We hold cleaning contracts for supermarkets, clinics and offices, and I want our own driverless scrubber-dryer: it wets the floor, scrubs it, takes light litter along and leaves it dry. We'll build 2,000 a year and run them ourselves, so every repair is our bill. Aim for a build cost of about €3,500. Whatever a cleaner changes or rinses every week should come off without tools, and a dead machine must be pushable out of the way.

It has to pass a 700 mm doorway, turn round in a 1.2 m aisle, and park in a space 800 mm long and 800 mm high. Dry, no more than 65 kg, because two people load it into a van. It drives at 0.8 m/s, scrubs a strip at least 340 mm wide, and carries 7 litres of clean water and room for 5 dirty. I need two hours per charge; our packs are 25.6 V, and you can plan on 420 W in work. Sites have 1:12 ramps, 8 mm sills, stairs, and floors wet with cleaning agent. From full speed on a wet level floor it must stop within 0.3 m, and it must never roll away when power goes.

The docks already exist, and the robot backs into them. Two sprung charging contacts sit one above the other, 31 mm apart, centred 274 mm over the floor. The water nozzle is 190 mm up and 81 mm left of centre, seen from behind the robot, and presses with up to 80 N. A thin drain chute slides in on the centre line, 135 mm up. Sites without a dock must be able to empty the machine by hand.

**Design reasoning**

**What a wet ramp asks of the machine**

1. **Work with 64 kg.** The mass budget is 52 kg dry, but adding up the pieces gives about 56 kg, to be weighed. With 7.9 kg of water that makes 64 kg. A 1:12 ramp pulls with 64 × 9.81 / 12 = 52 N. I add 13 N for rolling, 28 N for the brush (55 N at a friction of 0.5) and an allowance of 25 N for the blades: 118 N at the tyres.

2. **Two braked hub motors.** 118 N on two 172 mm tyres needs 5.1 N m each; the motors give 7 rated and 18 peak. Gearmotors would do, but add a gearbox to maintain. Spring-applied brakes of 8 N m hold 2 × 8 / 0.086 = 186 N without current. A lever behind each service door lifts its brake and stays put, so a dead robot rolls.

3. **Sprung trailing arms.** Fixed wheels would lose grip whenever the castors ride up. Each arm pivots 100 mm ahead of the axle and 64 mm over the floor, and a 98 N spring helps load each tyre with 180 N. Driving adds 0.64 of its force to that load, and braking takes as much away. At a wet friction of 0.3 the pair pushes with 134 N and brakes with 91 N. The arms rise 10 mm and the three sprung castors 12 mm, for the sills. S355 arms of 3.04 mm turn on acetal bushes and stainless pins.

**Fitting it between doorposts**

4. **Wheels ahead, roller behind.** The axle stands 75 mm ahead of the middle, which puts the tyres 5 mm ahead of the scrub deck. Wheels at the middle would cut into a deck this wide. Driving the wheels against each other turns the robot on the spot.

5. **Three layers.** The battery lies low, on a 2.66 mm steel pan. Blower, pump and drain valve hang under a tray, and the tanks stand on it, with the boards ahead of them. Eight equal aluminium posts of 221.5 mm join the layers. A welded frame would need a jig and would bar the way to the middle layer.

6. **Lithium iron phosphate.** 25.6 V × 35 Ah = 896 Wh, or 2.1 h at 420 W, in 8 kg. Lead-acid at about 35 Wh/kg would weigh 26 kg and put the robot over 65 kg.

**Scrubbing and litter in one pass**

7. **One 380 mm roller, not two discs.** It scrubs and also throws litter into a drawer ahead of it; discs would need a separate sweeper. A motor in line with it would end 302 mm from the centre, outside the 261 mm skirt. So the motor lies above and drives by belt, 16 to 48 teeth: 800 rpm and 1.4 N m, against 55 N × 0.5 × 0.04 m = 1.1 N m. Two side brushes reach 26 mm past the skirt.

8. **Separate lifts.** The squeegee must stay down after the roller lifts, to dry the last strip. Each has parallel links and a self-locking 200 N actuator, for 55 N of deck and 22 N of squeegee. Slotted hangers let both float on the floor.

**Leaving no water in the turns**

9. **A curved squeegee that swings.** A fixed one would leave water in bends. This one swings 20° and tilts 3° each way, and its rear blade spans 530 mm behind the 380 mm roller. If it snags, the robot can pull with 350 N on dry floor (friction 0.6). Over bushes 44 mm apart that is about 1,340 N on the lower one, or 7 MPa on 16 × 12 mm. The bar sits in open slots, so a snag can pull it out instead of breaking it.

10. **Two tanks from one mould.** This serves the cost aim: one rotational mould makes both, and only the bored ports differ. Blow moulding would need a dearer tool. At 15 kPa a long side carries 0.015 × 284 × 214 = 910 N, hence 6 mm walls with flutes; how far they creep inward has still to be worked out and tested. The 140 mm mouths admit an arm with a brush.

**Meeting the dock**

11. **Everything on the rear face.** Brass strips 105 mm long forgive sideways error. The fill fitting clamps the shell onto a valve on a stainless bracket. The drain spout ends above the chute, under a cover. A plugged hose behind the right door empties the dirty tank by hand, and a cock behind the left door the clean one.

**Stopping and seeing**

12. The stop button cuts motor power and leaves the computer on. Any loss of motor power sets the brakes. Two sensors high on the front look at the floor far ahead for stairs. Six cliff sensors under the pan are a last guard, at low speed only.

**Making**

- Pan, tray, arms, brackets, links, deck: laser-cut and bent, which needs no dies at this volume. Bends are open to the press brake; deck, links and dock bracket are stainless, the steel parts coated.
- Shell, skirt, band, shoulder, lid, covers, caps, basket, drawer: injection moulded in ABS, PC-ABS or PP, with draft and even walls. Thermoforming has cheaper tools, but every opening would be routed and every boss glued.
- Squeegee bar and blade core: moulded in glass-filled nylon, for stiffness.
- Posts and drip bar: extruded, sawn and tapped.
- Spindles, bearing housings, fill fitting: turned. Pins: cold headed, one size for all twelve arm and link pins.
- Blades, sweeping lip, gaskets: die cut. Panes: laser-cut acrylic. Boards: etched and reflowed.
- Bought: hub motors, castors, actuators, blower, pump, valves, battery, computer, driver, sensors, brushes.

**Cables and hoses**

Wheel leads are flexible robot cable and leave through the shafts. The main looms come down the front bay and branch aft under the tray. Plugs on the units under the pan are sealed. Soft hoses follow the moving deck and squeegee.

**Assembly**

1. Weld the doubler to the pan; fit castors, wheel arms and side brush motors.
2. Hang the scrub deck and squeegee carrier on their links, and pin the actuators to them.
3. Add skirt, dock bracket, lidar and lower posts.
4. Equip the tray on a bench, set it on, then the tanks.
5. Lower the equipped shell; fit battery, doors, band, shoulder, lid and front panel.
6. Fit roller, drawer, side brushes and squeegee last.

For service, the roller and drawer leave to the right and the squeegee to the rear. The battery leaves by the left door once its plug and two strap screws are out.

**Check against the brief**

- 700 mm doorway: met, 605 mm over the squeegee's rollers.
- 1.2 m aisle: met, 1.08 m with the squeegee at its stop.
- 800 mm long and high: met, 722 and 694 mm.
- 65 kg dry: met on the 56 kg estimate.
- 0.8 m/s: met, 89 rpm; the motors' 160 W at 7 N m allow 218.
- 340 mm strip: met, 380 mm.
- Water: met, 7.9 and 6.1 litres. The dirty tank can fill first and send the robot home early.
- Two hours at 25.6 V and 420 W: met by calculation when new. Missed at 80 % capacity, when it is 1.7 h. For two hours even then the pack needs 840 / 0.8 = 1,050 Wh, or 41 Ah: about 1.4 kg more. Grown in height alone it would stand 178 mm, and the door's opening is 168 mm high, so its shape and seat have to be worked out. The model keeps the 35 Ah pack.
- Ramps: met on the slope at a friction of 0.3; climbing forwards has 134 N of grip against 118, backwards with brush and squeegee lifted 91 against 65, and holding 91 against 52. The break at the foot is to be tested.
- 8 mm sills: to be tested. The arms rise 10 mm, but a 63 mm castor needs a push of about 0.9 times its load to climb 8 mm, so on a wet floor the robot may need a run-up. If that fails, it needs larger castor wheels, and room for them to swivel. At mapped sills the controller lifts deck and squeegee: lowered, the squeegee's ends ride 5 mm or less over the floor.
- Stop in 0.3 m: to be tested. 91 N / 64 kg gives 0.23 m before delays, which leaves 0.09 s for them. If sensing and brakes take longer, the tyres need more grip. Down a wet ramp it would be 0.53 m, so the controller holds speed there to 0.4 m/s.
- Stairs: to be tested going forwards, missed when backing. At full speed only the two front sensors guard the edge, so near mapped stairs the controller holds the robot to 0.1 m/s, for the cliff sensors alone to stop it. On a wet floor 91 N then takes 4 mm, and a delay of 0.1 s would add 10; the front cliff sensors look at least 23 mm ahead of the front castor's footing, whichever way it points. Backing isn't guarded yet: the rear sensors can stand level with a rear castor's footing, and must move at least 14 mm aft.
- Pushable when dead: met, with about 66 N on the level if brush and squeegee are down. The doors over the brake levers open by hand.
- Never rolls away without power: missed. The robot holds with both brake levers home, but with one left pulled, a wet ramp has 45 N of grip against 52, and no switch senses the lever. One sprung handle at the rear, lifting both brakes only while held, must replace the levers. Its place and the cables from it to the swinging arms have to be worked out. The model that follows doesn't have it, and that holds up its release.
- Weekly parts without tools: met. A screw in each side brush, or a coin slot in the door over the strainer, would call for a tool. So the brushes push onto a sprung ball in their motors' shafts, and the doors have wing-headed fasteners. Thumb screws hold roller and blades; drawer and basket pull out.
- Light litter: to be tested; the drawer holds only about 0.18 litre to its sill, and must grow if that doesn't last a run.
- Dock: met in position, missed on a bare wet floor; docking on tape to be tested. Backing in on a wet floor takes 80 + 13 = 93 N, plus the contacts' springs, against 91 N of grip. Stronger wheel springs could lift the front castor, so anti-slip tape comes with the robot and is laid where the tyres stand at each dock: at a friction of 0.5, to be checked wet, they grip with 136 N. The nozzle's 80 N, 63 mm above the pan, bends the valve's bracket with 82 MPa; 304 yields at about 210.
- Emptying by hand: met. The dirty tank's hose comes out of the right door. The clean tank's hose, 215 mm long, ends under the pan, for a floor drain. Where there is none, it is drawn up and led out of the left door, which takes about 180 mm of it. A 0.6 m hose with a barb, which comes with the robot, then leads on into a bucket.
- €3,500: not costed; quotes for all parts and the assembly hours have to be added up before release. The shared tank mould, equal posts, common pins and bent sheet serve it.

design.py (build123d, millimetres) builds the pieces and their assembly, and ends with product, the parts list, where each made piece names the folder of its shop programs. Its other words: bodies: what moves as one, the first standing still; joins: how the copies of a body hold; joints: a tree, each at 0 in the pose drawn; stops: copies that meet at the end of a range; loops: pins that close a linkage; couples: gears, screws, belts and cables; rolls: how it runs on the floor; springs: their two ends; cables: drawn only; order: each copy with the way it comes from, and how far; show: about six seconds of the product at work; along: threaded on before the wire is fixed; carries: the load of its use; yearly: how many are made in a year; spec: the ratings, loads, sizes and flows of such a product; drives: what moves each axis; harnesses: wires and cables with their ends, holds and runs, cut to length. Part 1 of 5:

FILE: design.py
"""Compact autonomous floor scrubber-dryer. It drives toward +y; the origin is on the floor under the middle of the body."""
import math
from functools import cache

from build123d import *


SIDES = (-1, 1)
UP, DOWN, FORE, AFT, LEFT, RIGHT = (0, 0, 1), (0, 0, -1), (0, 1, 0), (0, -1, 0), (-1, 0, 0), (1, 0, 0)
SHEET, PLATE, PAN_T, BOX_T, YOKE_T = 2.28, 3.04, 2.66, 1.52, 4.76  # stock gauges
WALL = 3
CLEAR = {3: 3.4, 4: 4.5, 5: 5.5, 6: 6.6, 10: 10.5}  # clearance holes, ISO 273
CLINCH = {3: (4.2, 6.3, 1.5), 4: (5.4, 7.9, 2), 5: (6.4, 8.7, 2)}  # shank, body and height of press nuts


def mirrored(*points):
    """Each point on the left, then on the right."""
    return [(side * p[0], *p[1:]) for p in points for side in SIDES]


# ---- Frame
PAN_Z, PAN_HALF, PAN_END, PAN_FLANGE = 124, 248, 266, 24
PAN_TOP = PAN_Z + PAN_T
POST, POST_W, POST_PORT, POST_THREAD = 221.5, 20, 5, 17
TRAY_Z = PAN_TOP + POST
TRAY_TOP = TRAY_Z + SHEET
TRAY_HALF, TRAY_REAR, TRAY_FRONT, TRAY_EAR, TRAY_NOSE = 206, -218, 174, 190, 246
CEILING = TRAY_TOP + POST
LOWER_POSTS = mirrored((188, -186), (188, 174))
UPPER_POSTS = mirrored((85, -204), (182, 114))
SKIRT_SCREWS = mirrored((229, -160), (229, 170), (136, -247))

# ---- Skin. Rows: height, half width, half length, corner radius, and the rise of the section toward the front
END_CROWN, SIDE_CROWN = 2000, 12000
SHELL_WALL, SHELL_GATE = 4, (0, -10)
SHELL_Z, SHELL_TOP = 140, CEILING + SHELL_WALL
SHELL_HALVES = (260, 257.4, 254.7, 252, 249.2, 246.4, 243.4, 239.8, 232.5)
LONGER = 22  # half length over half width
SHELL_ROWS = tuple((SHELL_Z + (SHELL_TOP - SHELL_Z) * k / 8, half, half + LONGER, 80, 0) for k, half in enumerate(SHELL_HALVES))
SKIRT_LOW, SKIRT_REAR_LOW, SKIRT_TOP = 52, 98, 144
SKIRT_ROWS = ((SKIRT_LOW, 261, 289, 84, 0), (112, 259.8, 287.5, 83, 0), (134, 259.2, 282, 80, 0), (SHELL_Z - 1.5, 258.6, 280.6, 79, 0))
SPIGOT_ROWS = ((130, 256.2, 278.2, 76.4, 0), (SKIRT_TOP, 255.5, 277.5, 76, 0))
BAND_RISE = 2.7
SCUPPERS, SCUPPER_H = (-140, 140), 2.5
BAND_ROWS = ((SHELL_TOP, 230, 252, 77, 0), (620, 231.5, 253.5, 78, BAND_RISE))
LID_Z, LID_TOP = 657, 666
SHOULDER_ROWS = (BAND_ROWS[1], (630, 231, 253, 78, 2.4), (635, 228.5, 250.5, 78, 2.2), (654, 209, 233, 74, 0), (LID_Z, 204.5, 228.5, 72, 0))
LID_ROWS = ((LID_Z, 203, 227, 72, 0), (661, 202.9, 226.9, 72, 0), (664.5, 200, 224, 70, 0), (LID_TOP, 193, 217, 64, 0))
SHOULDER_SCREWS = mirrored((128, -203), (128, 180))


def rear_skin(x, z):
    """The y of the shell's rear face."""
    low, high = next((a, b) for a, b in zip(SHELL_ROWS, SHELL_ROWS[1:]) if z <= b[0])
    return x * x / (2 * END_CROWN) - low[2] - (high[2] - low[2]) * (z - low[0]) / (high[0] - low[0])


# ---- Rear face
SONAR_W, SONAR_H, SONAR_YAW = 53, 29, 5
REAR_SONAR, FRONT_SONAR = (149, -260.5, 470), (160, 271.2, 250)
EYE_D, EYE = 18, (0, -266.2, 470)
BOSS_W, BOSS_H, BOSS_Y, BOSS_Z = 144, 66, -285, 274
STRIP_L, STRIP_W, STRIP_PITCH, STUD_X = 105, 10, 31, 36
STRIPS = [BOSS_Z + side * STRIP_PITCH / 2 for side in SIDES]
STRIP_STUDS = mirrored(*[(STUD_X, z) for z in STRIPS])
FILL_D, FILL_KEY, FILL, FILL_SEAL = 48, 8.1, (-81, -280, 190), (31.6, 14, 3)
G_HALF, G_PITCH, FILL_THREAD = 20.955, 1.814, -6  # G1/2, ISO 228
COVER_W, COVER_Y, COVER_TOP, COVER_LAND = 53, -300, 199, 30.8
COVER_SCREWS = mirrored((18.5, 186))
INSERT_W, INSERT_H, INSERT_AT, INSERT_LEAN = 59, 30, (0, -241.7, 639.7), 31.2
LIGHT_Z, LIGHT_H, LIGHT_HOLES = 592, 10, (0.1, -0.5)  # holes: play and draft
DIFFUSER, DIFFUSER_T = (332, 22, 4), 1.5
LIGHT_BARS = mirrored((102, 53), (148, 28))  # middle and length
LIGHT_DOTS = [24 * (k - 2.5) for k in range(6)]
LIGHT_BOARD, LIGHT_BOARD_Y, LIGHT_SCREWS, LIGHT_HOLE, LIGHT_SOCKET = (316, 20), -231, (-131, -24, 131), 3.6, -1
GUARD_HALF, GUARD_Y = 147, -319

# ---- Service doors
HATCH, HATCH_T, HATCH_X, HATCH_Z, HATCH_LEAN = (350, 186, 16), 2, 252.3, 252, 2.86
HATCH_STUDS, STUD_SLOT, STUD_GRIP, MULLION = ((0, -75), (0, 75)), (17, 6.4, 1), HATCH_T + SHELL_WALL + 0.1, 24

# ---- Top
PANE_W, PANE_L, PANE_Y, PANE_T = 304, 232, -16, 2
STOP_Y = 195
SCREEN, SCREEN_GLASS, SCREEN_Z, SCREEN_LEAD = (165, 101, 2), (180, 116, 5), LID_TOP - 4.3, 21
HINGE_X, HINGE_Y, HINGE_Z, BROW_Z, LEAF = 55, 232, 656, 650, 2.5
LEAF_HOLES, FIXED_ROW, MOVING_ROW = (-13, 13), 9, -21
STAY_X, STAY_FOOT, STAY_HEAD, LID_OPEN = 154, Vector(0, 136, 592), Vector(0, -143, 648), 90  # the pins of the lid's two stays
STAY_L = (STAY_HEAD - STAY_FOOT).length
STAY_STROKE = ((STAY_HEAD - (0, HINGE_Y, HINGE_Z)).rotate(Axis.X, -LID_OPEN) + (0, HINGE_Y, HINGE_Z) - STAY_FOOT).length - STAY_L
FOOT_SCREWS, HEAD_SCREWS = ([(side * STAY_X + x, pin.Y) for side in SIDES for x in LEAF_HOLES] for pin in (STAY_FOOT, STAY_HEAD))

# ---- Front face
SLOT_TOP, SLOT_Y, SLOT_APEX = 186, 188, 202
LIDAR_Y = 236
LIDAR_SCREWS = mirrored((17, LIDAR_Y - 17), (17, LIDAR_Y + 17))
HOOD_SCREWS = mirrored((120, 182))
PANEL_W, PANEL_H, PANEL_Y, PANEL_Z = 280, 176, 274, 448
PANEL_SCREWS = mirrored((128, -76), (128, 76))
CAMERA_AT, CAMERA_TILT, CAMERA_EARS = (0, 10, 12), 10, mirrored((47, 0))  # on end, its 87 degrees take in the floor and the robot's whole height from 0.35 m on
STAIR_EYES, STAIR_EYE_D, SWITCH_AT = mirrored((95, 20)), 14, (-95, -60)
BUMPER_Z, BUMPER_FROM, BUMPER_LIP = (42, 80), 240, 6

# ---- Running gear
WHEEL_D, WHEEL_W, TRACK, AXLE_Y = 172, 50, 380, 75
AXLE_Z = WHEEL_D / 2
ARM_X, ARM_L, ARM_RISE, ARM_DROP, SPRING_ARM = 121, 100, 22, 16, 140
STOP_ARM, STOP_ANGLE = 40, 150
STOP_AT = (STOP_ARM * math.cos(math.radians(STOP_ANGLE)), STOP_ARM * math.sin(math.radians(STOP_ANGLE)))
PIVOT_Y, PIVOT_Z = AXLE_Y + ARM_L, AXLE_Z - ARM_RISE  # a low pivot lessens the jacking by drive and brake torque
ARM_RANGE = (-6, 6)  # up over a 10 sill, and down to the floor while a castor stands on it
FORK_W, INNER_W, CARRIER_W = 70, 62.6, 55.2  # brackets, what swings in them, and what hangs in the links
PIN_D, PIN_HOLE, BUSH_D = 7.9, 8.1, 10
AXLE_D, AXLE_FLATS, AXLE_WASHER, AXLE_NUT = 20, 17, 3, 10
AXLE_L = INNER_W + AXLE_WASHER + AXLE_NUT + 2.4
AXLE_SPACER = (25.4, 21.2, INNER_W - 2 * PLATE)  # the nut clamps both legs of the arm on it
BRACKET_NUTS, BRACKET_REAR = mirrored((19, -75), (19, -33)), -84
SPRING_Z = PIVOT_Z - ARM_DROP + PLATE
SPRING_D, SPRING_WIRE, BUFFER_H, BUFFER_STUD = 28, 2.5, 30, 12
SPRING_PRELOAD = 41  # 98 N, which with the wheel's weight press each tyre on the floor with 180 N
LEVER_L, LEVER_AT, LEVER_LEAN, LEVER_THROW = 115, 5.5, 25, 20  # the hand release of each wheel's brake
SPACER_D, SPACER_H, DOUBLER, DOUBLER_Y = 44, YOKE_T, (72, 150, 8), 182
CASTER_D, CASTER_TRAIL, CASTER_H = 63, 18, PAN_Z - SPACER_H
CASTER_CROWN, ROCKER_PIVOT, ROCKER_TRAVEL = (CASTER_H - 16, CASTER_H - 7.1), (20, 48), 17  # the wheel gives 12, more than a sill is high
ROCKER_SEAT, ROCKER_STOP = (-11, 69), 15  # the spring's seat, and the stop pin's height over the pivot
CASTERS = [*mirrored((144, -201)), (0, 205)]  # the rear wheels swivel between the deck and the squeegee at its stops
SIDE_BRUSHES, SIDE_BRUSH_R, SIDE_EARS = mirrored((192, 222)), 95, 26
CLIFFS = [(-84, 246, 180), (84, 246, 0), *mirrored((232, 130, 90)), (-203, -219, 70), (203, -219, 110)]  # place and turn: ahead, outside the tyres, and behind
PAN_GROMMETS = [*mirrored((52, 180)), (-72, 14), *mirrored((158, -165)), (-72, -165)]

# ---- Lifts
LINK, LIFT = 90, 30
LINK_TILT = math.degrees(math.asin(LIFT / 2 / LINK))
LINK_REACH = LINK * math.cos(math.radians(LINK_TILT))
TOWERS = {"deck": 21, "squeegee": -108}
TOWER_PINS = (154, 189)
CARRIER_PINS = tuple(z - LIFT / 2 for z in TOWER_PINS)
CARRIERS = {name: y - LINK_REACH for name, y in TOWERS.items()}
CARRIER_BACK, CARRIER_TOP = 16, 184
TOWER_FOOT, TOWER_SCREWS, CLEVIS_SCREWS = -40, mirrored((22, -31), (22, 7)), ((0, -15), (0, 15))
CLEVIS_Z, CLEVIS_W = 320, 44
# Once roller or blades touch the floor, the actuator runs on 7 and pushes its pin to the middle of the hanger's slot: they then float under their own weight.
FLOAT, OVERRUN = 14, 10

# ---- Scrub deck, about the roller's axis
ROLLER_D, ROLLER_L, ROLLER_Y = 80, 380, -100
ROLLER_Z = ROLLER_D / 2
HOOD_HALF, HOOD_R, HOOD_LIP, HOOD_FRONT = 196, 46, 10, 84
DECK_LOW = -27  # the actuator's stroke ends before plates or belt cover can reach the floor, however worn the brush
HOUSING_L, HOUSING_PCD = 21, 45
HOUSING_SCREWS = [(HOUSING_PCD / 2 * math.sin(math.radians(a)), HOUSING_PCD / 2 * math.cos(math.radians(a))) for a in (0, 120, 240)]
DOG_AT, DOG_END = 32, 42
TEETH, BELT_PITCH, BELT_CENTRES, BELT_X = (16, 48), 3, 82.6, -211  # HTD 264-3M-15
PULLEY_D = tuple(n * BELT_PITCH / math.pi - 0.76 for n in TEETH)
MOTOR_SCREWS = mirrored((23.57, -23.57), (23.57, 23.57))  # NEMA 23
BELT_COVER_SCREWS = ((0, 39), (0, 114))
DOOR_SCREWS = mirrored((36, 36))
DRIP_HALF, DRIP_AT, DRIP_INLET, DRIP_SCREWS = 180, (HOOD_R - SHEET - 6, 35), -72, (-120, 120)
DRIP_HOLES, DRIP_BORE, DRIP_JET, DRIP_PLUG = range(-160, 161, 40), 5, 1.2, 9
HOPPER_X, HOPPER_Y, HOPPER_Z = (0.5 - HOOD_HALF, 250), (48, HOOD_FRONT - BOX_T - 0.3), (DECK_LOW + BOX_T, HOOD_LIP - 0.5)
HOPPER_MID, HOPPER_SILL, HOPPER_CATCH = sum(HOPPER_Y) / 2, -8, 150
RAMP_ANGLE, RAMP_R, RAMP_TOP = 55, 44.5, 18  # places on the ramp count upward from its point nearest the roller
LIP_HALF, LIP_T, LIP_SQUEEZE, LIP_EDGE, LIP_ROOT = HOOD_HALF - 1, 1.5, 0.2, -11, 5  # its edge rides 5.5 over the floor
LIP_SLITS, LIP_SLIT = range(-180, 181, 20), 3
LIP_SCREWS = [(x, (LIP_ROOT + RAMP_TOP) / 2) for x in range(-160, 161, 80)]

# ---- Squeegee, about its swing axis
TUBE_D, TUBE_BORE, TUBE_Z, POST_D = 22.225, 18, (118, 174), 19.05
JOURNAL_D, STOP_PIN = 16, (8, 45, 1.2)  # diameter, length and chamfer of the pin
JOURNAL_UNDER = 0.1  # the bushes close as they are pressed in
SWING_Y = CARRIERS["squeegee"] - CARRIER_BACK - TUBE_D / 2
SWING = 20
TILT, TILT_Z, TILT_SCREWS = 3, 33, mirrored((20, 0))  # the bar levels itself on the floor about a pin along the way of travel
TILT_W = CLEVIS_W - 2  # over its bushes' flanges the tilt clevis is as wide as an actuator's hanger, and takes the same pin
BAR_R, BAR_W, BAR_REAR, BAR_Z, BAR_TOP, BAR_SPAN = 950, 44, -363, 5, 47, 16.6
BAR_CENTRE = BAR_REAR + BAR_R - SWING_Y
BAR_MID = BAR_R - BAR_W / 2
NOSE_Y, NOSE_HALF = -406 - SWING_Y, 66
BLADE_T, BLADE_H, BLADE_SPAN, BLADE_SQUEEZE = 3, BAR_TOP - WALL, 16.3, 0.1  # the blades stand against the bar's roof
PEGS, PEG_D, PEG_Z, PEG_SLOT = [6 * (k - 2.5) for k in range(6)], 5, 30, (9, 5)  # and hang on the core's pegs
BLADE_FREE, BLADE_SINK = 14, 2  # in work the blades lay over, and the bar sinks onto its wheel
EAR_TOP = BAR_TOP + 1.5
BLADE_RADII = {"front": BAR_R - BAR_W + WALL + 0.4, "rear": BAR_R - WALL - BLADE_T - 0.4}
NOTCHES, NOTCH = [3.4 * (k - 3.5) for k in range(8)], (5, 6)
SPIGOT_Z, SPIGOT_Y = 52, -298 - SWING_Y
SUPPORT_Y, SUPPORT_D, SUPPORT_H, SUPPORT_EARS = -380 - SWING_Y, 25, 30 + BLADE_SINK, mirrored((15, 0))
SUPPORT_Z = SUPPORT_D / 2 + BLADE_SINK
SHIMS, SHIM_T = 4, 0.8  # over each ear of the wheel's fork; as the blades wear, they are moved under the screws' heads
SUPPORT_SEAT = SUPPORT_H + SHIMS * SHIM_T
CENTRING_X, CENTRING_Z, CENTRING_L, CENTRING_D, CENTRING_WIRE = 16, 64, 48, 11, 1.5
YOKE_NOSE, YOKE_TOP, HOOK_HOLE = TUBE_D / 2 + PLATE + CENTRING_L, BAR_TOP + YOKE_T, 4.2


def on_bar(x, radius):
    """The place on the squeegee's arc of that radius, x from the middle."""
    return x, BAR_CENTRE - math.sqrt(radius**2 - x**2)


END_ROLLERS = mirrored(on_bar(284, BAR_MID))
BAR_SCREWS = mirrored(on_bar(64, BAR_MID + 5), on_bar(91, BAR_MID + 5), on_bar(125, BAR_MID - 5))

# ---- Water and air
TANK_W, TANK_L, TANK_H, TANK_R, TANK_WALL = 194, 284, POST - 7, 14, 6
FLUTES, FLUTE = (-76, 24, 90), 16  # they stiffen the long sides against the suction
NECK_R, NECK_Y, NECK_TOP, MOUTH_D = 75, -26, 252, 139.6  # the mouth takes a 5 1/2 inch hole saw, and an arm with a brush
NECK_GASKET = (2 * NECK_R + 32, 2 * NECK_R + 10, 10)  # squeezed to 7, it holds the tank down and seals the deck
TANKS = mirrored((105, -47))  # clean, recovery
NECKS = [(x, y + NECK_Y) for x, y in TANKS]
PORTS = ({"air": (0, 36, 32), "inlet": (10, -95, 32), "outlet": (-50, -100, 22), "level": (55, -45, 22)},
         {"air": (0, 26, 32), "inlet": (0, -72, 32), "outlet": (-50, -100, 32), "level": (52, -108, 22), "hose": (58, -55, 22)})  # place and hole
FULL = (175, 138)  # the upper level switches: 25 under the overflow, and 10 before the float shuts
BASKET_R, BASKET_Y, BASKET_Z, BASKET_WALL = 44, -23, (-10, 76), 2  # from the neck's middle, and about the risers' tops
CAGE_Y, CAGE_TURN = 42, -120  # basket and shut-off stand side by side under the mouth, and lift straight out
DUMP_D, DUMP_BORE, DUMP_CLIP, DUMP_RING = 31, 25, (190, 43), (34, 0, -28)
DUMP_MOUTH = (214, DUMP_CLIP[1], 530)  # in a flute of the tank, 42 above its full level
RISER_D, RISER_WALL, RISER_L, RISER_DROP = 25, 1.5, 204, 26
RISER_TOP, OVERFLOW_Z, OVERFLOW_L = TRAY_TOP - RISER_DROP + RISER_L, 118, 432  # the clean tank vents and spills under the pan, from under its roof
BLOWER_EARS = [(73 * math.cos(math.radians(a)), 73 * math.sin(math.radians(a))) for a in (50, 170, 290)]
PUMP, DOSER, DRAIN_TURN = (-155, -20), (-72, -30), -15
PUMP_EARS, VALVE_EARS, DRAIN_LUGS = ((0, -52), (0, 52)), mirrored((25, 0)), mirrored((30, 0))
COCK_EARS, COCK_H, COCK_DRAIN, BOWL_THREAD = ((-20, -16), (20, 16)), 36, (19, -6, -44), (20, 1.5, 8)
SPOUT_AT, SPOUT_LEAN, SPOUT_L, SPOUT_D, SPOUT_WALL = (0, -288, 151), 30, 84, 19.05, 1  # it drains into the dock's chute, which slides in between guard and cover
DRAIN_BORE, DRAIN_BARB, SEAL_SQUEEZE = 18, (0, -32, -42), 1.1  # on the diameter
FILL_VALVE_L = 33.1  # reaches the shell, so that the fitting clamps the wall on it
DOCK_Y, DOCK_SCREWS = -240, ((-100, -226), (-52, -226))

# ---- Electrics
BATTERY, BATTERY_Y, BATTERY_PAD, PAD_T = (250, 112, 152), 103, (180, 100, 5), 5
BATTERY_Z = PAN_TOP + SHEET + PAD_T - 1.3
BATTERY_WAY = [(0, 0, 45), (-420, 0, 0)]  # up over the tyre, and out of the left door
BOX_Y, BOX_HALF, BOX_H, STANDOFF = 100, 166, 195, 10
BOARD, BOARD_T = (240, 84), 1.6
BOARD_Z = {"power": 406, "control": 498}
BOARD_HOLES = [(x, y) for x in (-115, -20, 115) for y in (-37, 37)]
BLOWER_SOCKET, SOCKET_PEGS = (-77, -21), ((-5.17, -6.025), (10.87, -6.025))  # Mega-Fit 2x2
BOX_SCREWS = mirrored((140, BOX_Y + 24))
COMPUTER_Y, COMPUTER_EARS, DRIVER_EARS = 207, mirrored((88, -24), (88, 24)), mirrored((70, -30), (70, 30))
COMPUTER, DRIVER = (150, 72, 34), (120, 76, 32)
DECK_WAY, COLLAR, TRAY_GROMMETS, TIE_H = (0, 136), 10, [*mirrored((142, 152.5)), (45, 152.5)], 4
PLUGS = {"XT60": (15.5, 8.2, 8), "XT30": (10.2, 5.2, 6), "JST VH 2": (7.9, 8.5, 7), "JST XH 2": (7.3, 5.7, 5), "JST XH 3": (9.8, 5.7, 5), "JST XH 5": (14.8, 5.7, 5),
         "M8 3": (5.6, 5.6, 5), "M8 4": (5.6, 5.6, 5), "Superseal 4": (26, 13, 12), "Mega-Fit 2x2": (12.7, 13, 11), "Mini-Fit 2x3": (13.8, 9.6, 9), "Micro-Fit 2x4": (12.9, 6.9, 6),
         "JST PH 3": (7.8, 4.5, 4.5), "JST PH 4": (9.8, 4.5, 4.5), "USB-A": (12, 4.5, 12), "USB-C": (8.3, 2.6, 6.5)}  # width, height, depth in the socket
# Sockets of the bought units: plug, the middle of the mouth, the way out, and the way of the row
UNIT_SOCKETS = {
    "battery": ("XT60", (-112, 59, 135), FORE, UP),
    "driver supply": ("XT30", (62, -12, 16), RIGHT, FORE), "driver bus": ("JST XH 3", (62, 12, 16), RIGHT, FORE),
    "left wheel": ("Mini-Fit 2x3", (-50, 18, 34), UP, RIGHT), "right wheel": ("Mini-Fit 2x3", (50, 18, 34), UP, RIGHT),
    "left feedback": ("Micro-Fit 2x4", (-28, 18, 34), UP, RIGHT), "right feedback": ("Micro-Fit 2x4", (28, 18, 34), UP, RIGHT),
    "computer supply": ("JST VH 2", (-62, -20, 36), UP, RIGHT), "computer link": ("JST PH 3", (-42, -20, 36), UP, RIGHT), "rear port": ("USB-A", (-18, -20, 35), UP, RIGHT),
    "screen port": ("USB-A", (8, -20, 35), UP, RIGHT), "camera port": ("USB-A", (34, -20, 35), UP, RIGHT), "lidar port": ("USB-A", (60, -20, 35), UP, RIGHT),
    "screen": ("USB-C", (SCREEN_LEAD, SCREEN[1] / 2, -8), FORE, RIGHT), "camera": ("USB-C", (34, -23, 0), AFT, RIGHT), "lidar": ("JST PH 4", (0, 0, 2), UP, RIGHT),
    "brush motor": ("Superseal 4", (0, 41, -90), FORE, UP), "blower": ("Mega-Fit 2x2", (-6, 0, -129), DOWN, FORE),
    "actuator": ("JST XH 5", (0, 49, -28), FORE, UP), "side motor": ("M8 4", (21.5, 0, 88), RIGHT, UP), "cliff": ("M8 3", (14.5, 0, -11.5), RIGHT, UP),
    "pump": ("JST XH 2", (0, 44, -18), FORE, RIGHT), "doser": ("JST XH 2", (7, 0, 60), UP, RIGHT), "drain": ("JST XH 2", (0, 0, -100), DOWN, RIGHT),
    "level": ("JST PH 3", (0, 0, -18), DOWN, RIGHT), "sensor": ("JST PH 3", (0, 0, -20), DOWN, RIGHT),
}


# ======== Features, for use inside BuildPart
ADD, CUT, KEEP = Mode.ADD, Mode.SUBTRACT, Mode.INTERSECT
AXES = {"X": Vector(1, 0, 0), "Y": Vector(0, 1, 0), "Z": Vector(0, 0, 1)}


def across(axis, at):
    """The sketch plane across an axis: its coordinates are (y, z), (x, z) or (x, y)."""
    return {"X": Plane.YZ.offset(at), "Y": Plane.XZ.offset(-at), "Z": Plane.XY.offset(at)}[axis]


def outline(corners):
    """A polygon; a third number rounds that corner."""
    with BuildSketch() as sketch:
        Polygon(*[c[:2] for c in corners], align=None)
        for u, v, radius in (c for c in corners if len(c) > 2):
            fillet(sketch.vertices().sort_by_distance((u, v, 0))[0], radius)
    return sketch.sketch


def oblong(w, h, r, points=((0, 0),)):
    """Rounded rectangles, or slots where the radius is half the width."""
    with BuildSketch() as sketch:
        with Locations(*points):
            if 2 * r < min(w, h) - 0.01:
                RectangleRounded(w, h, r)
            else:
                SlotOverall(max(w, h), min(w, h), rotation=90 * (h > w))
    return sketch.sketch


def arc_slot(radius, start, end, width):
    """A slot round the origin, between two angles."""
    with BuildSketch() as sketch:
        SlotArc(Edge.make_circle(radius, start_angle=start, end_angle=end), width)
    return sketch.sketch


def prism(axis, sketch, start, end, mode=ADD):
    extrude(across(axis, start) * sketch, amount=end - start, dir=AXES[axis], mode=mode)


def block(x, y, z, mode=ADD):
    with Locations((sum(x) / 2, sum(y) / 2, sum(z) / 2)):
        Box(abs(x[1] - x[0]), abs(y[1] - y[0]), abs(z[1] - z[0]), mode=mode)


def rounds(axis, d, start, end, points=((0, 0),), mode=ADD, to=None):
    """Cylinders along an axis; with "to", cones that end in that diameter."""
    way, base = AXES[axis] * (end - start), (Align.CENTER, Align.CENTER, Align.MIN)
    with Locations(*[Plane(across(axis, start).from_local_coords(tuple(p)), z_dir=way) for p in points]):
        if to:
            Cone(d / 2, to / 2, way.length, align=base, mode=mode)
        else:
            Cylinder(d / 2, way.length, align=base, mode=mode)


def holes(axis, d, start, end, points=((0, 0),), to=None):
    rounds(axis, d, start, end, points, CUT, to)


def pad(axis, size, start, end, points=((0, 0),), draft=0, mode=ADD):
    """Rounded rectangles (width, height, radius) that narrow from start to end by the draft."""
    w, h, r = size
    less = abs(end - start) * math.tan(math.radians(draft))
    if not draft:
        return prism(axis, oblong(w, h, r, points), start, end, mode)
    for p in points:
        loft([across(axis, start) * oblong(w, h, r, [p]), across(axis, end) * oblong(w - 2 * less, h - 2 * less, max(r - less, 0.5), [p])], ruled=True, mode=mode)


def hexagon(flats, start, end, axis="Z", mode=ADD):
    with BuildSketch() as sketch:
        RegularPolygon(flats / 2, 6, major_radius=False)
    prism(axis, sketch.sketch, start, end, mode)


def turned(profile, mode=ADD):
    """A profile of (radius, z) revolved about z."""
    revolve(Plane.XZ * outline(profile), Axis.Z, mode=mode)


def folded(axis, path, t, start, end):
    """Sheet that lies to the left of a path of bends, with an inside radius of one thickness."""
    ways = [(Vector(b) - Vector(a)).normalized() for a, b in zip(path, path[1:])]
    lefts = [Vector(-w.Y, w.X) * t for w in ways]
    near, far = [path[0]], [tuple(Vector(path[0]) + lefts[0])[:2]]
    for k, corner in enumerate(path[1:-1]):
        outside = ways[k].cross(ways[k + 1]).Z > 0
        near.append((*corner, 2 * t if outside else t))
        mitre = (lefts[k] + lefts[k + 1]) / (1 + ways[k].dot(ways[k + 1]))
        far.append((*tuple(Vector(corner) + mitre)[:2], t if outside else 2 * t))
    prism(axis, outline([*near, path[-1], tuple(Vector(path[-1]) + lefts[-1])[:2], *far[::-1]]), start, end)


def channel(axis, width, web, tips, t, start, end):
    """A folded U, symmetric about the sketch's second axis: outside width, outside of the web, ends of the legs."""
    path = [(-width / 2, tips), (-width / 2, web), (width / 2, web), (width / 2, tips)]
    folded(axis, path if tips > web else path[::-1], t, start, end)


def plan(half_w, half_l, r):
    """The body's plan: crowned ends and sides between four round corners."""
    x = half_w - r
    for _ in range(6):
        y = half_l - END_CROWN + math.sqrt((END_CROWN - r) ** 2 - x * x)
        x = half_w - SIDE_CROWN + math.sqrt((SIDE_CROWN - r) ** 2 - y * y)
    centre = Vector(x, y)
    side, end = (centre + (centre - hub).normalized() * r for hub in (Vector(half_w - SIDE_CROWN, 0), Vector(0, half_l - END_CROWN)))
    quarter = [side, centre + Vector(1, 1).normalized() * r, end]
    half = [*quarter, Vector(0, half_l), *[Vector(-p.X, p.Y) for p in quarter[::-1]], Vector(-half_w, 0)]
    points = [*half, *[-p for p in half], side]
    with BuildSketch() as sketch:
        with BuildLine():
            for k in range(0, 16, 2):
                ThreePointArc(*points[k:k + 3])
        make_face()
    return sketch.sketch


def inset(rows, wall):
    """The rows of the room inside a cover that is shut above and open below."""
    normals = [Vector(a[0] - b[0], b[1] - a[1]).normalized() for a, b in zip(rows, rows[1:])] + [Vector(0, -1)]
    moves = [Vector(-wall, -1)] + [(a + b) * (wall / (1 + a.dot(b))) for a, b in zip(normals, normals[1:])]
    return [(z + m.Y, w + m.X, l + m.X, r + m.X, rise) for (z, w, l, r, rise), m in zip(rows, moves)]


@cache
def body(rows, wall=0):
    """The solid through rows of the plan, or with a wall the room inside it. Few rows give creases, many a smooth skin."""
    with BuildPart() as part:
        loft([Location((0, 0, z), (rise, 0, 0)) * plan(w, l, r) for z, w, l, r, rise in (inset(rows, wall) if wall else rows)], ruled=len(rows) < 6)
    return part.part


def spot(point, way=(0, 0, 1), x=None):
    """The place whose z points along way."""
    return Plane(point, x_dir=x or ((0, 1, 0) if abs(way[0]) > 0.9 else (1, 0, 0)), z_dir=way).location


SONARS = [spot((side * x, y, z), FORE if y > 0 else AFT, (side, 0, 0)) for x, y, z in (REAR_SONAR, FRONT_SONAR) for side in SIDES]
INSERT_SEAT = Location(INSERT_AT, (90 - INSERT_LEAN, 0, 0)) * Pos(0, 0, -1.2)
RAMP = Rot(RAMP_ANGLE, 0, 0) * Pos(0, 0, -RAMP_R)
CAMERA_SEAT = Location(CAMERA_AT, (-CAMERA_TILT, 0, 0))
CAMERA = CAMERA_SEAT * Rot(0, -90, 0)
HATCHES = [Location((side * HATCH_X, 0, HATCH_Z), (0, -side * HATCH_LEAN, 0)) * spot((0, 0, 0), (side, 0, 0), (0, side, 0)) for side in SIDES]


# ======== Skin
def contact_boss(wall):
    """The raised field that carries the charging strips."""
    with BuildPart() as part:
        pad("Y", (BOSS_W - wall, BOSS_H - wall, 12 - wall / 2), BOSS_Y + wall, BOSS_Y + 22, [(0, BOSS_Z)], -32)
        fillet(part.faces().sort_by(Axis.Y)[0].edges(), 5 - wall)
    return part.part


def make_contact_plate():
    with BuildPart() as part:
        add(contact_boss(0))
        add(contact_boss(LEAF), mode=CUT)
        rounds("Y", 9.4, BOSS_Y + 1, BOSS_Y + 20, STRIP_STUDS, to=8.8)
        holes("Y", 4.6, BOSS_Y, BOSS_Y + 20, STRIP_STUDS, to=5.1)
        add(body(SHELL_ROWS), mode=CUT)
    return part.part


def sonar_seat():
    """A flat seat, turned outward with the skin."""
    with BuildPart() as part:
        pad("Z", (SONAR_W + 2, SONAR_H + 2, SONAR_H / 2 + 1), 0, -6, draft=-20)
    return part.part.rotate(Axis.Y, SONAR_YAW)


def shell_openings(way):
    """What the rear (-1) or front (1) slide opens in the shell's wall."""
    start, end = way * 245, way * 295
    x, _, z = FRONT_SONAR if way > 0 else REAR_SONAR
    with BuildPart() as part:
        pad("Y", (SONAR_W - 7, SONAR_H - 7, SONAR_H / 2), start, end, mirrored((x, z)))
        if way > 0:
            pad("Y", (PANEL_W - 40, PANEL_H - 14, 12), start, end, [(0, PANEL_Z)], -1)  # service opening
            rounds("Y", 2.5, start, PANEL_Y + 1, [(u, PANEL_Z + v) for u, v in PANEL_SCREWS], to=3.05)
        else:
            rounds("Y", EYE_D - 4, start, end, [EYE[::2]])
            rounds("Y", 24, start, end, [FILL[::2]])
            rounds("Y", 4.8, start, end, STRIP_STUDS)
            rounds("Y", 4, start, end, COVER_SCREWS)
    return part.part


def shell_hatch(side):
    """A service door's rebate and opening, with an ear for each of its studs, and a mullion that ties the sill to the wall"""
    w, h, r = HATCH
    with BuildSketch() as opening:
        add(oblong(w - 18, h - 18, r - 6))
        add(oblong(44, 60, 10, [(0, end * (h / 2 - 4)) for end in SIDES]), mode=CUT)
        Rectangle(MULLION, h, mode=CUT)
        add(oblong(*STUD_SLOT, HATCH_STUDS))
    with BuildPart() as part:
        loft([Plane(HATCHES[side > 0]).offset(z) * oblong(w + more, h + more, r + more / 2) for z, more in ((0, 1.2), (10, 3))], ruled=True)
        prism("X", Pos(0, HATCH_Z) * opening.sketch, side * (HATCH_X - 10), side * (HATCH_X + 5))
    return part.part


def mullion(side):
    """It keeps the full wall behind the door's rebate, so that the melt reaches the sill, and runs out above the door"""
    def section(up, deep, wide):
        floor = HATCH_X - up * math.tan(math.radians(HATCH_LEAN))
        return across("Z", HATCH_Z + up) * outline([(side * x, y * wide / 2) for x, y in ((floor - 0.5, -1), (floor - 0.5, 1), (floor - deep, 1), (floor - deep, -1))])
    half = HATCH[1] / 2 + 5
    with BuildPart() as part:
        loft([section(-half, SHELL_WALL, MULLION + 4), section(half, SHELL_WALL, MULLION + 9), section(half + 75, 1.5, MULLION + 11)], ruled=True)
    return part.part


def shell_notches():
    """The lidar's slot and the drain spout's way, both open to the rim"""
    with BuildPart() as part:
        prism("X", outline([(SLOT_Y - 4, 100), (SLOT_Y, SLOT_TOP), (300, SLOT_TOP), (300, 100)]), -270, 270)
        prism("Y", outline([(-17, 100), (17, 100), (11.5, 196), (-11.5, 196)]), -290, -265)
    return part.part


@cache
def shell_blank():
    with BuildPart() as part:
        add(body(SHELL_ROWS))
        with Locations(*SONARS):
            add(sonar_seat())
        rounds("Y", EYE_D + 2, EYE[1], EYE[1] + 4, [EYE[::2]], to=EYE_D + 8)
        rounds("Y", FILL_D + 1, FILL[1], FILL[1] + 5, [FILL[::2]], to=FILL_D + 5)
        pad("Y", (PANEL_W, PANEL_H, 16), PANEL_Y, 245, [(0, PANEL_Z)], -1)  # collar of the front panel
        with BuildPart(mode=CUT):
            pad("Y", (PANEL_W - 4, PANEL_H - 4, 14), PANEL_Y + 1, 246, [(0, PANEL_Z)], 1)
            rounds("Y", FILL_D - 3, FILL[1], FILL[1] + 6, [FILL[::2]], to=FILL_D - 4)
            add(body(SHELL_ROWS), mode=CUT)
        rounds("Y", 7.2, PANEL_Y, 250, [(u, PANEL_Z + v) for u, v in PANEL_SCREWS], to=7.8)
        add(body(SHELL_ROWS, SHELL_WALL), mode=CUT)
        add(shell_notches(), mode=CUT)
        holes("Z", 2 * NECK_R + 14, CEILING - 1, SHELL_TOP + 1, NECKS)  # deck
        holes("Z", 8, CEILING - 1, SHELL_TOP + 1, UPPER_POSTS)
        holes("Z", CLEAR[5], CEILING - 1, SHELL_TOP + 1, FOOT_SCREWS)
        rounds("Z", 32, SHELL_TOP - 1, SHELL_TOP + COLLAR, [DECK_WAY], to=31)  # a collar keeps spilt water off the boards
        rounds("Z", 5.2, SHELL_TOP - 1, SHELL_TOP + COLLAR, [SHELL_GATE], to=4.7)  # the sprue's stub
        holes("Z", 26, CEILING - 1, SHELL_TOP + COLLAR + 1, [DECK_WAY], to=27)
        rounds("Z", 9.4, CEILING + 1, CEILING - 11, SHOULDER_SCREWS, to=9)
        holes("Z", 3.5, SHELL_TOP, CEILING - 9, SHOULDER_SCREWS, to=3.3)
    return part.part


def make_main_shell():
    with BuildPart() as part:
        add(shell_blank())
        for way in SIDES:
            add(shell_openings(way), mode=CUT)
            add(mullion(way))
            add(shell_hatch(way), mode=CUT)
    return part.part


def make_service_door():
    """Left for battery, tank cock, pump and dosing valve; right for dump hose, suction hose and drain valve; each for a brake lever"""
    start, end = MULLION / 2 + 1, HATCH[0] / 2 - 25
    with BuildPart() as part:
        pad("Z", HATCH, 0, HATCH_T, draft=2)
        pad("Z", (end - start, 1.4, 0.6), 0.5, -7, mirrored(*[((start + end) / 2, y) for y in (-51, -17, 17, 51)]), 0.7)
        pad("Z", STUD_SLOT, 0, HATCH_T, HATCH_STUDS, mode=CUT)
    return part.part


def guard(wall):
    """The flat guard that stands out behind the skirt."""
    def section(z, side, corner, tip):
        half = side - wall
        return across("Z", z) * outline([(-half, -250), (-half, corner + wall, 9 - wall), (0, tip + wall, 400), (half, corner + wall, 9 - wall), (half, -250)])
    with BuildPart() as part:
        loft([section(SKIRT_REAR_LOW - 1 - wall, GUARD_HALF, -300, GUARD_Y - 4), section(110 - wall, GUARD_HALF - 0.6, -299.4, GUARD_Y - 3.4)], ruled=True)
        pad("Z", (2 * GUARD_HALF - 4 - 2 * wall, 50 - 2 * wall, 8 - wall), 104, 126 - wall, [(0, -265)], 4)
        pad("Z", (66 - 2 * wall, 70 - 2 * wall, 10 - wall), 104, 130 - wall, [(0, -270)], 14)
    return part.part


def slot_back(back):
    """The plan of the lidar's slot, from a line so far behind its back wall."""
    return outline([(-270, SLOT_Y - 2 - back), (-40, SLOT_APEX - back), (40, SLOT_APEX - back), (270, SLOT_Y - 2 - back), (270, 320), (-270, 320)])


@cache
def skirt_body(wall):
    with BuildPart() as part:
        add(body(SKIRT_ROWS, wall))
        add(body(SPIGOT_ROWS, wall))
        add(guard(wall))
        holes("Z", 12 + 2 * wall, PAN_TOP + WALL - wall, SKIRT_TOP + 1, SKIRT_SCREWS, to=13.4 + 2 * wall)  # screw wells
    return part.part


def skirt_notches():
    with BuildPart() as part:
        prism("X", outline([(-183, 20), (-190, SKIRT_REAR_LOW), (-340, SKIRT_REAR_LOW), (-340, 20)]), -270, 270)  # the raised squeegee swings here
        prism("X", outline([(ROLLER_Y - 58, 20), (ROLLER_Y - 52, 96), (ROLLER_Y + HOOD_FRONT + 12, 96), (ROLLER_Y + HOOD_FRONT + 18, 20)]), 235, 270)  # roller and debris tray come out here
    return part.part


def skirt_openings():
    with BuildPart() as part:
        pad("Z", (76, 9, 4.5), 104, 113, mirrored((84, -295.5)), -2)
        right = [(114, -260), (120, -231), (196, -231), (213, -200), (213, -146), (236, -146), (236, 156), (213, 156), (202, 186), (174, 186), (164, 165), (100, 166), (76, 188), (40, 193)]
        prism("Z", outline(right + [(-x, y) for x, y in right[::-1]]), SHELL_Z - 1, SKIRT_TOP + 1)
    return part.part


def make_skirt():
    with BuildPart() as part:
        add(skirt_body(0))
        add(skirt_body(WALL), mode=CUT)
        add(skirt_notches(), mode=CUT)
        add(skirt_openings(), mode=CUT)
        holes("Z", 5.5, PAN_TOP, PAN_TOP + WALL, SKIRT_SCREWS)
        rounds("Z", 8, SKIRT_TOP - 1, SKIRT_TOP - 11, HOOD_SCREWS, to=7.6)
        holes("Z", 2.9, SKIRT_TOP, SKIRT_TOP - 9, HOOD_SCREWS, to=2.7)
    return part.part


@cache
def band_room(wall):
    """The room inside the band, which is shut below and open above."""
    return body(tuple((z + up, w - wall, l - wall, r - wall, rise) for (z, w, l, r, rise), up in zip(BAND_ROWS, (min(wall, WALL), 1))))


def lights(grow, draft):
    """The lit fields, drawn through the band from inside."""
    with BuildPart() as part:
        for x, length in LIGHT_BARS:
            pad("Y", (length + grow, LIGHT_H + grow, 4 + grow / 2), -238, -260, [(x, LIGHT_Z)], draft)
        pad("Y", (9 + grow, 8 + grow, 3 + grow / 2), -238, -260, [(x, LIGHT_Z) for x in LIGHT_DOTS], draft)
    return part.part


def scuppers(wall):
    """Water that is spilt on the shell's deck runs out under the band"""
    with BuildPart() as part:
        for y in SCUPPERS:
            prism("X", Pos(y, SHELL_TOP) * outline([(-9 - wall, -1), (9 + wall, -1), (8 + wall, SCUPPER_H + wall), (-8 - wall, SCUPPER_H + wall)]), -240, 240)
    return part.part


def make_band():
    with BuildPart() as part:
        add(body(BAND_ROWS))
        with BuildPart(mode=CUT):
            add(band_room(WALL))
            add(scuppers(WALL), mode=CUT)
        with BuildSketch(Plane.XY.offset(SHELL_TOP)):  # flange with four ears
            add(plan(202, 232, 60))
            add(oblong(22, 70, 11, [(x, y + math.copysign(24, y)) for x, y in SHOULDER_SCREWS]), mode=CUT)
        extrude(amount=2 * WALL + 1, mode=CUT)
        holes("Z", 5.5, SHELL_TOP, SHELL_TOP + WALL, SHOULDER_SCREWS)
        add(lights(*LIGHT_HOLES), mode=CUT)
        add(scuppers(0), mode=CUT)
    return part.part


def make_light_strip():
    with BuildPart() as part:
        pad("Y", DIFFUSER, -225, -256, [(0, LIGHT_Z)])
        add(band_room(WALL), mode=KEEP)
        with BuildPart():
            add(lights(0, 1))
            add(body(BAND_ROWS), mode=KEEP)
        add(band_room(WALL + DIFFUSER_T), mode=CUT)
        with BuildPart(mode=CUT):
            add(lights(-2 * DIFFUSER_T, 1))
            add(band_room(DIFFUSER_T), mode=KEEP)
        posts = [(x, LIGHT_Z) for x in LIGHT_SCREWS]
        with BuildPart():  # bosses for the board
            rounds("Y", 6, LIGHT_BOARD_Y - BOARD_T, -252, posts, to=6.6)
            add(band_room(WALL + 0.7), mode=KEEP)
        holes("Y", 2.5, LIGHT_BOARD_Y - BOARD_T, LIGHT_BOARD_Y - 11.5, posts, to=2.3)
    return part.part


@cache
def shoulder_body(wall):
    with BuildPart() as part:
        add(body(SHOULDER_ROWS, wall))
        pad("Z", (164 - 2 * wall, 50 - 2 * wall, 8 - wall), 635, BROW_Z + 2 - wall, [(0, 224)], 2)  # seat of the hinges
        pad("Z", (170 + 2 * wall, 130 + 2 * wall, 8 + wall), BROW_Z - wall, LID_Z + 2, [(0, 213)], -3, CUT)
        pad("Z", (20 + 2 * wall, 60 + 2 * wall, 4 + wall), LID_Z - 5 - wall, LID_Z + 2, [(SCREEN_LEAD, 135)], -3, CUT)  # way of the screen's lead
        pad("Z", (60 + 2 * wall, 90 + 2 * wall, 10 + wall), LID_Z - 20 - wall, LID_Z + 2, [(-217, -90)], -3, CUT)  # finger recess under the lid's edge
    return part.part


def shoulder_wells(wall):
    """Screw wells that reach down to the band's ears and clamp them on the shell"""
    with BuildPart() as part:
        rounds("Z", 11 + 1.4 * wall, SHELL_TOP + 2 * WALL - wall, LID_Z - wall / 2, SHOULDER_SCREWS, to=15 + 1.4 * wall)
    return part.part


def shoulder_window():
    with BuildPart() as part:
        pad("Y", (INSERT_W - 12, 16, 4), -228, -262, [INSERT_AT[::2]], -1)
    return part.part


def make_shoulder():
    screws = [(side * HINGE_X + x, HINGE_Y + FIXED_ROW) for side in SIDES for x in LEAF_HOLES]
    with BuildPart() as part:
        add(shoulder_body(0))
        add(shoulder_body(WALL), mode=CUT)
        add(shoulder_wells(WALL))
        add(shoulder_wells(0), mode=CUT)
        holes("Z", 5.2, SHELL_TOP, SHELL_TOP + 2 * WALL, SHOULDER_SCREWS)
        pad("Z", (356, 300, 40), LID_Z - 4, LID_Z + 1, [(0, -35)], mode=CUT)  # way to the tank caps
        pad("Z", (48, 110, 6), LID_Z - 4, LID_Z + 1, mirrored((STAY_X, 107)), mode=CUT)  # ways of the stays
        pad("Z", (61, 71, 10.5), BROW_Z - 1, BROW_Z + 3, [(0, 189)], 2)  # a rim round the stop button's way
        pad("Z", (56, 66, 8), BROW_Z - WALL / 2, BROW_Z + 4, [(0, 189)], -2, CUT)
        pad("Z", (56, 66, 8), BROW_Z - WALL / 2, BROW_Z - 4, [(0, 189)], -2, CUT)
        rounds("Z", 7.2, BROW_Z - 1, BROW_Z - 10, screws, to=7)
        holes("Z", 2.9, BROW_Z, BROW_Z - 8, screws, to=2.7)
        loft([Plane(INSERT_SEAT).offset(z) * oblong(INSERT_W + more, INSERT_H + more, 7 + more / 2) for z, more in ((0, 0.6), (3, 4.6))], ruled=True, mode=CUT)
        add(shoulder_window(), mode=CUT)
    return part.part


def make_shoulder_window():
    with BuildPart() as part:
        pad("Z", (INSERT_W, INSERT_H, 7), 0, PANE_T)
    return part.part


def make_lid():
    screws = [(side * HINGE_X + x, HINGE_Y + MOVING_ROW) for side in SIDES for x in LEAF_HOLES]
    with BuildPart() as part:
        add(body(LID_ROWS))
        add(body(LID_ROWS, WALL), mode=CUT)
        pad("Z", (PANE_W + 8, PANE_L + 8, 16), LID_TOP - 2, LID_TOP - 5.5, [(0, PANE_Y)], 5)
        pad("Z", (PANE_W + 2, PANE_L + 2, 13), LID_TOP - 2.8, LID_TOP + 1, [(0, PANE_Y)], -10, CUT)
        w, h, r = SCREEN_GLASS  # the screen lies flush in the floor that carries the pane
        pad("Z", (w + 7, h + 7, r + 3), LID_TOP - 5, SCREEN_Z - 2.7, [(0, PANE_Y)], 5)
        pad("Z", (w + 1, h + 1, r), SCREEN_Z, LID_TOP, [(0, PANE_Y)], -2, CUT)
        pad("Z", (SCREEN[0] + 1, SCREEN[1] + 1, 2), LID_Z, LID_TOP, [(0, PANE_Y)], mode=CUT)
        holes("Z", 22.3, LID_Z, LID_TOP, [(0, STOP_Y)])  # IEC 60947-5-1 panel hole
        rounds("Z", 7.2, LID_Z, LID_TOP - 2, screws, to=7.5)
        pad("Z", (1.9, 124, 0.6), LID_TOP - 2.8, LID_Z, [(x, y - 47) for x, y in screws], 1)  # ribs that carry the hinges' thrust and a blow on the button
        rounds("Z", 7.2, LID_Z, LID_TOP - 2, HEAD_SCREWS, to=7.5)  # seats of the stays, and ribs that lead their pull to the hinges
        pad("Z", (40, 1.9, 0.6), LID_TOP - 2.9, LID_Z, mirrored((STAY_X, STAY_HEAD.Y), (STAY_X, STAY_HEAD.Y + 10)), 1)
        inner, outer = STAY_X - 20, STAY_X + 20
        for size, places in (((2, 340), mirrored((inner, -12))), ((2, 316), mirrored((outer, 0))), ((2 * inner, 2), [(0, -179)]), ((2 * outer, 2), [(0, -156.5)])):
            pad("Z", (*size, 0.8), LID_TOP - 2.9, LID_Z - 10, places, 0.7)
        holes("Z", 2.9, LID_Z, LID_Z + 7.6, screws + HEAD_SCREWS, to=2.7)
    return part.part


def make_lid_window():
    with BuildPart() as part:
        pad("Z", (PANE_W, PANE_L, 12), 0, PANE_T)
    return part.part


def cover_body(wall):
    def section(y, half, top, low):
        return across("Y", y) * outline([(wall - half, low), (half - wall, low), (half - wall, top - wall, 5 - wall), (wall - half, top - wall, 5 - wall)])
    with BuildPart() as part:
        loft([section(COVER_Y + wall, COVER_W / 2, COVER_TOP + wall / 2, SHELL_Z + 1 - 3 * wall), section(-272, COVER_W / 2 + 6, COVER_TOP + 17, SHELL_Z + 0.3 - 3 * wall)], ruled=True)
        if not wall:
            fillet(part.faces().sort_by(Axis.Y)[0].edges().sort_by(Axis.Z)[1:], 2.5)
    return part.part


def make_drain_cover():
    with BuildPart() as part:
        add(cover_body(0))
        add(cover_body(2), mode=CUT)
        rounds("Y", 7.6, COVER_Y + 1, -272, COVER_SCREWS, to=7)
        holes("Y", 3, -272, COVER_Y + 2, COVER_SCREWS, to=2.5)
        add(body(SHELL_ROWS).translate((0, -0.08, 0)), mode=CUT)
        block([side * COVER_LAND for side in SIDES], (COVER_Y - 1, 0), (0, SHELL_TOP), KEEP)  # a flat for the gate
    return part.part


def make_charging_strip():
    with BuildPart() as part:
        pad("Z", (STRIP_L, STRIP_W, 4), 0, SHEET)
        holes("Z", 4, 0, SHEET, mirrored((STUD_X, 0)))
    return part.part

FILL_PROFILE = [(G_HALF / 2 - 1.4, -24), (G_HALF / 2, -22.6), (G_HALF / 2, 0), (FILL_D / 2, 0), (FILL_D / 2, 6), (FILL_D / 2 - 3, 9), (16, 9), (16, 3), (4, 3), (4, -24)]


def make_fill_fitting():
    with BuildPart() as part:
        turned(FILL_PROFILE)
        hexagon(FILL_KEY, FILL_PROFILE[-1][1], FILL_PROFILE[-2][1], mode=CUT)  # for an 8 hexagon key
    return part.part


def ring(outside, bore, height):
    with BuildPart() as part:
        rounds("Z", outside, 0, height)
        holes("Z", bore, 0, height)
    return part.part


def make_fill_seal():
    return ring(*FILL_SEAL)


def lidar_slot(wall):
    """The slot's room, grown by a wall."""
    with BuildPart() as part:
        loft([across("Z", SKIRT_TOP - (wall < WALL)) * slot_back(wall + 1), across("Z", SLOT_TOP + wall) * slot_back(wall - 0.5)], ruled=True)
    return part.part


def make_lidar_hood():
    with BuildPart() as part:
        add(lidar_slot(WALL))
        add(body(((SHELL_Z, 255.4, 277.4, 76.4, 0), (SLOT_TOP + 6, 252.8, 274.8, 76.4, 0))), mode=KEEP)
        pad("Z", (18, 24, 5), SKIRT_TOP, SKIRT_TOP + LEAF, [(x, y + 5) for x, y in HOOD_SCREWS], 2)
        add(lidar_slot(0), mode=CUT)
        holes("Z", CLEAR[3], SLOT_TOP, SLOT_TOP + WALL, LIDAR_SCREWS)
        holes("Z", 4, SKIRT_TOP, SKIRT_TOP + LEAF, HOOD_SCREWS)
        holes("Z", 22, SLOT_TOP, SLOT_TOP + WALL, [(0, LIDAR_Y)])
    return part.part


def camera_pod(wall):
    """About the camera's seat."""
    with BuildPart() as part:
        pad("Y", (36 - 2 * wall, 140 - 2 * wall, 8 - wall), LEAF - wall, -30, [(0, -12)], -3)
    return part.part


def make_front_panel():
    window, *screws = [(0, (CAMERA * Pos(x, LEAF / 2, 0)).position.Z) for x, _ in ((0, 0), *CAMERA_EARS)]
    with BuildPart() as part:
        add(CAMERA_SEAT * camera_pod(0))
        split(bisect_by=Plane.XZ, keep=Keep.BOTTOM)
        pad("Y", (PANEL_W, PANEL_H, 16), 0, LEAF, draft=1)
        add(CAMERA_SEAT * camera_pod(LEAF), mode=CUT)
        pad("Y", (19, 80.2, 8), 0, 30, [window], mode=CUT)
        pad("Y", (19.2, 12.9, 0.3), 0, LEAF, [SWITCH_AT], mode=CUT)
        holes("Y", 4.4, 0, LEAF, PANEL_SCREWS)
        holes("Y", 3.8, 0, 30, screws)
        holes("Y", STAIR_EYE_D, 0, LEAF, STAIR_EYES)
    return part.part


# ======== Squeegee
def arc_band(inner, outer, span):
    """A stretch of the squeegee's arc in plan."""
    def at(radius, angle):
        return radius * math.sin(math.radians(angle)), BAR_CENTRE - radius * math.cos(math.radians(angle))
    with BuildSketch() as sketch:
        with BuildLine():
            ThreePointArc(at(outer, -span), at(outer, 0), at(outer, span))
            Line(at(outer, span), at(inner, span))
            ThreePointArc(at(inner, span), at(inner, 0), at(inner, -span))
            Line(at(inner, -span), at(outer, -span))
        make_face()
    return sketch.sketch


def arc_bar(wall, low, high, mode=ADD):
    """The bar's drafted body, less a wall all round."""
    insets = [(z, wall + (z - BAR_Z) * math.tan(math.radians(1))) for z in (low, high)]
    loft([across("Z", z) * arc_band(BAR_R - BAR_W + d, BAR_R - d, BAR_SPAN - math.degrees(d / BAR_MID)) for z, d in insets], ruled=True, mode=mode)


def bar_nose(wall):
    """The pointed hood over the support wheel."""
    def section(z, d):
        root = BAR_REAR - SWING_Y + 6
        return across("Z", z) * outline([(-NOSE_HALF - 6 + 1.7 * d, root), (0, NOSE_Y - 8 + 1.25 * d, 34 - d), (NOSE_HALF + 6 - 1.7 * d, root)])
    with BuildPart() as part:
        loft([section(BAR_Z - bool(wall), wall), section(BAR_TOP - wall, wall + 1.2)], ruled=True)
        if wall:
            loft([across("Z", z) * arc_band(BAR_MID, BAR_R - WALL + wall + d, BAR_SPAN) for z, d in ((0, -0.6), (BAR_TOP, 0))], ruled=True, mode=CUT)
    return part.part


THROAT = (0, BAR_CENTRE - BAR_MID)
THROAT_CORE = ((18.6, 19, 3), BAR_TOP - 4, SPIGOT_Z, [THROAT], 2)


def bar_bore():
    with BuildPart() as part:
        rounds("Y", 21, SPIGOT_Y + 1, THROAT[1] - 9, [(0, SPIGOT_Z)], to=19.8)
    return part.part


def blade_room():
    """Frees the blades' lower edges; the end walls stay, and shut the chamber."""
    with BuildPart() as part:
        loft([across("Z", z) * arc_band(BAR_R - BAR_W - 8 - d, BAR_R + 7 + d, BLADE_SPAN + math.degrees(d / BAR_MID)) for z, d in ((0, 1.5), (BLADE_FREE, 0.5))], ruled=True)
    return part.part


def make_squeegee_bar():
    bosses = [(x, SUPPORT_Y) for x, _ in SUPPORT_EARS]
    with BuildPart() as part:
        arc_bar(0, BAR_Z, BAR_TOP)
        add(bar_nose(0))
        fillet([e for e in part.faces().sort_by(Axis.Z)[-1].edges() if abs(e.center().X) < 200], 2.5)
        for x, y in END_ROLLERS:
            pad("Z", (42, 22, 10), BAR_TOP - WALL, EAR_TOP, [(x - math.copysign(13, x), y)], 2)
        rounds("Y", 24.9, SPIGOT_Y, THROAT[1] - 12, [(0, SPIGOT_Z)], to=26)  # for a hose of 25 bore
        arc_bar(WALL, BAR_Z - 1, BAR_TOP - WALL, CUT)
        add(bar_nose(WALL), mode=CUT)
        add(blade_room(), mode=CUT)
        add(bar_bore(), mode=CUT)
        pad("Z", *THROAT_CORE, CUT)
        rounds("Z", 9.4, SUPPORT_SEAT, BAR_TOP - 2, bosses, to=9.8)
        holes("Z", 5, SUPPORT_SEAT, BAR_TOP - WALL, bosses)
        rounds("Z", 12, BAR_TOP - 1, YOKE_TOP, BAR_SCREWS[4:], to=11.6)  # the outer thumb screws hold only the core
        holes("Z", 6, BAR_TOP - WALL, YOKE_TOP, BAR_SCREWS)
        holes("Z", CLEAR[4], BAR_TOP - WALL, EAR_TOP, END_ROLLERS)
    return part.part
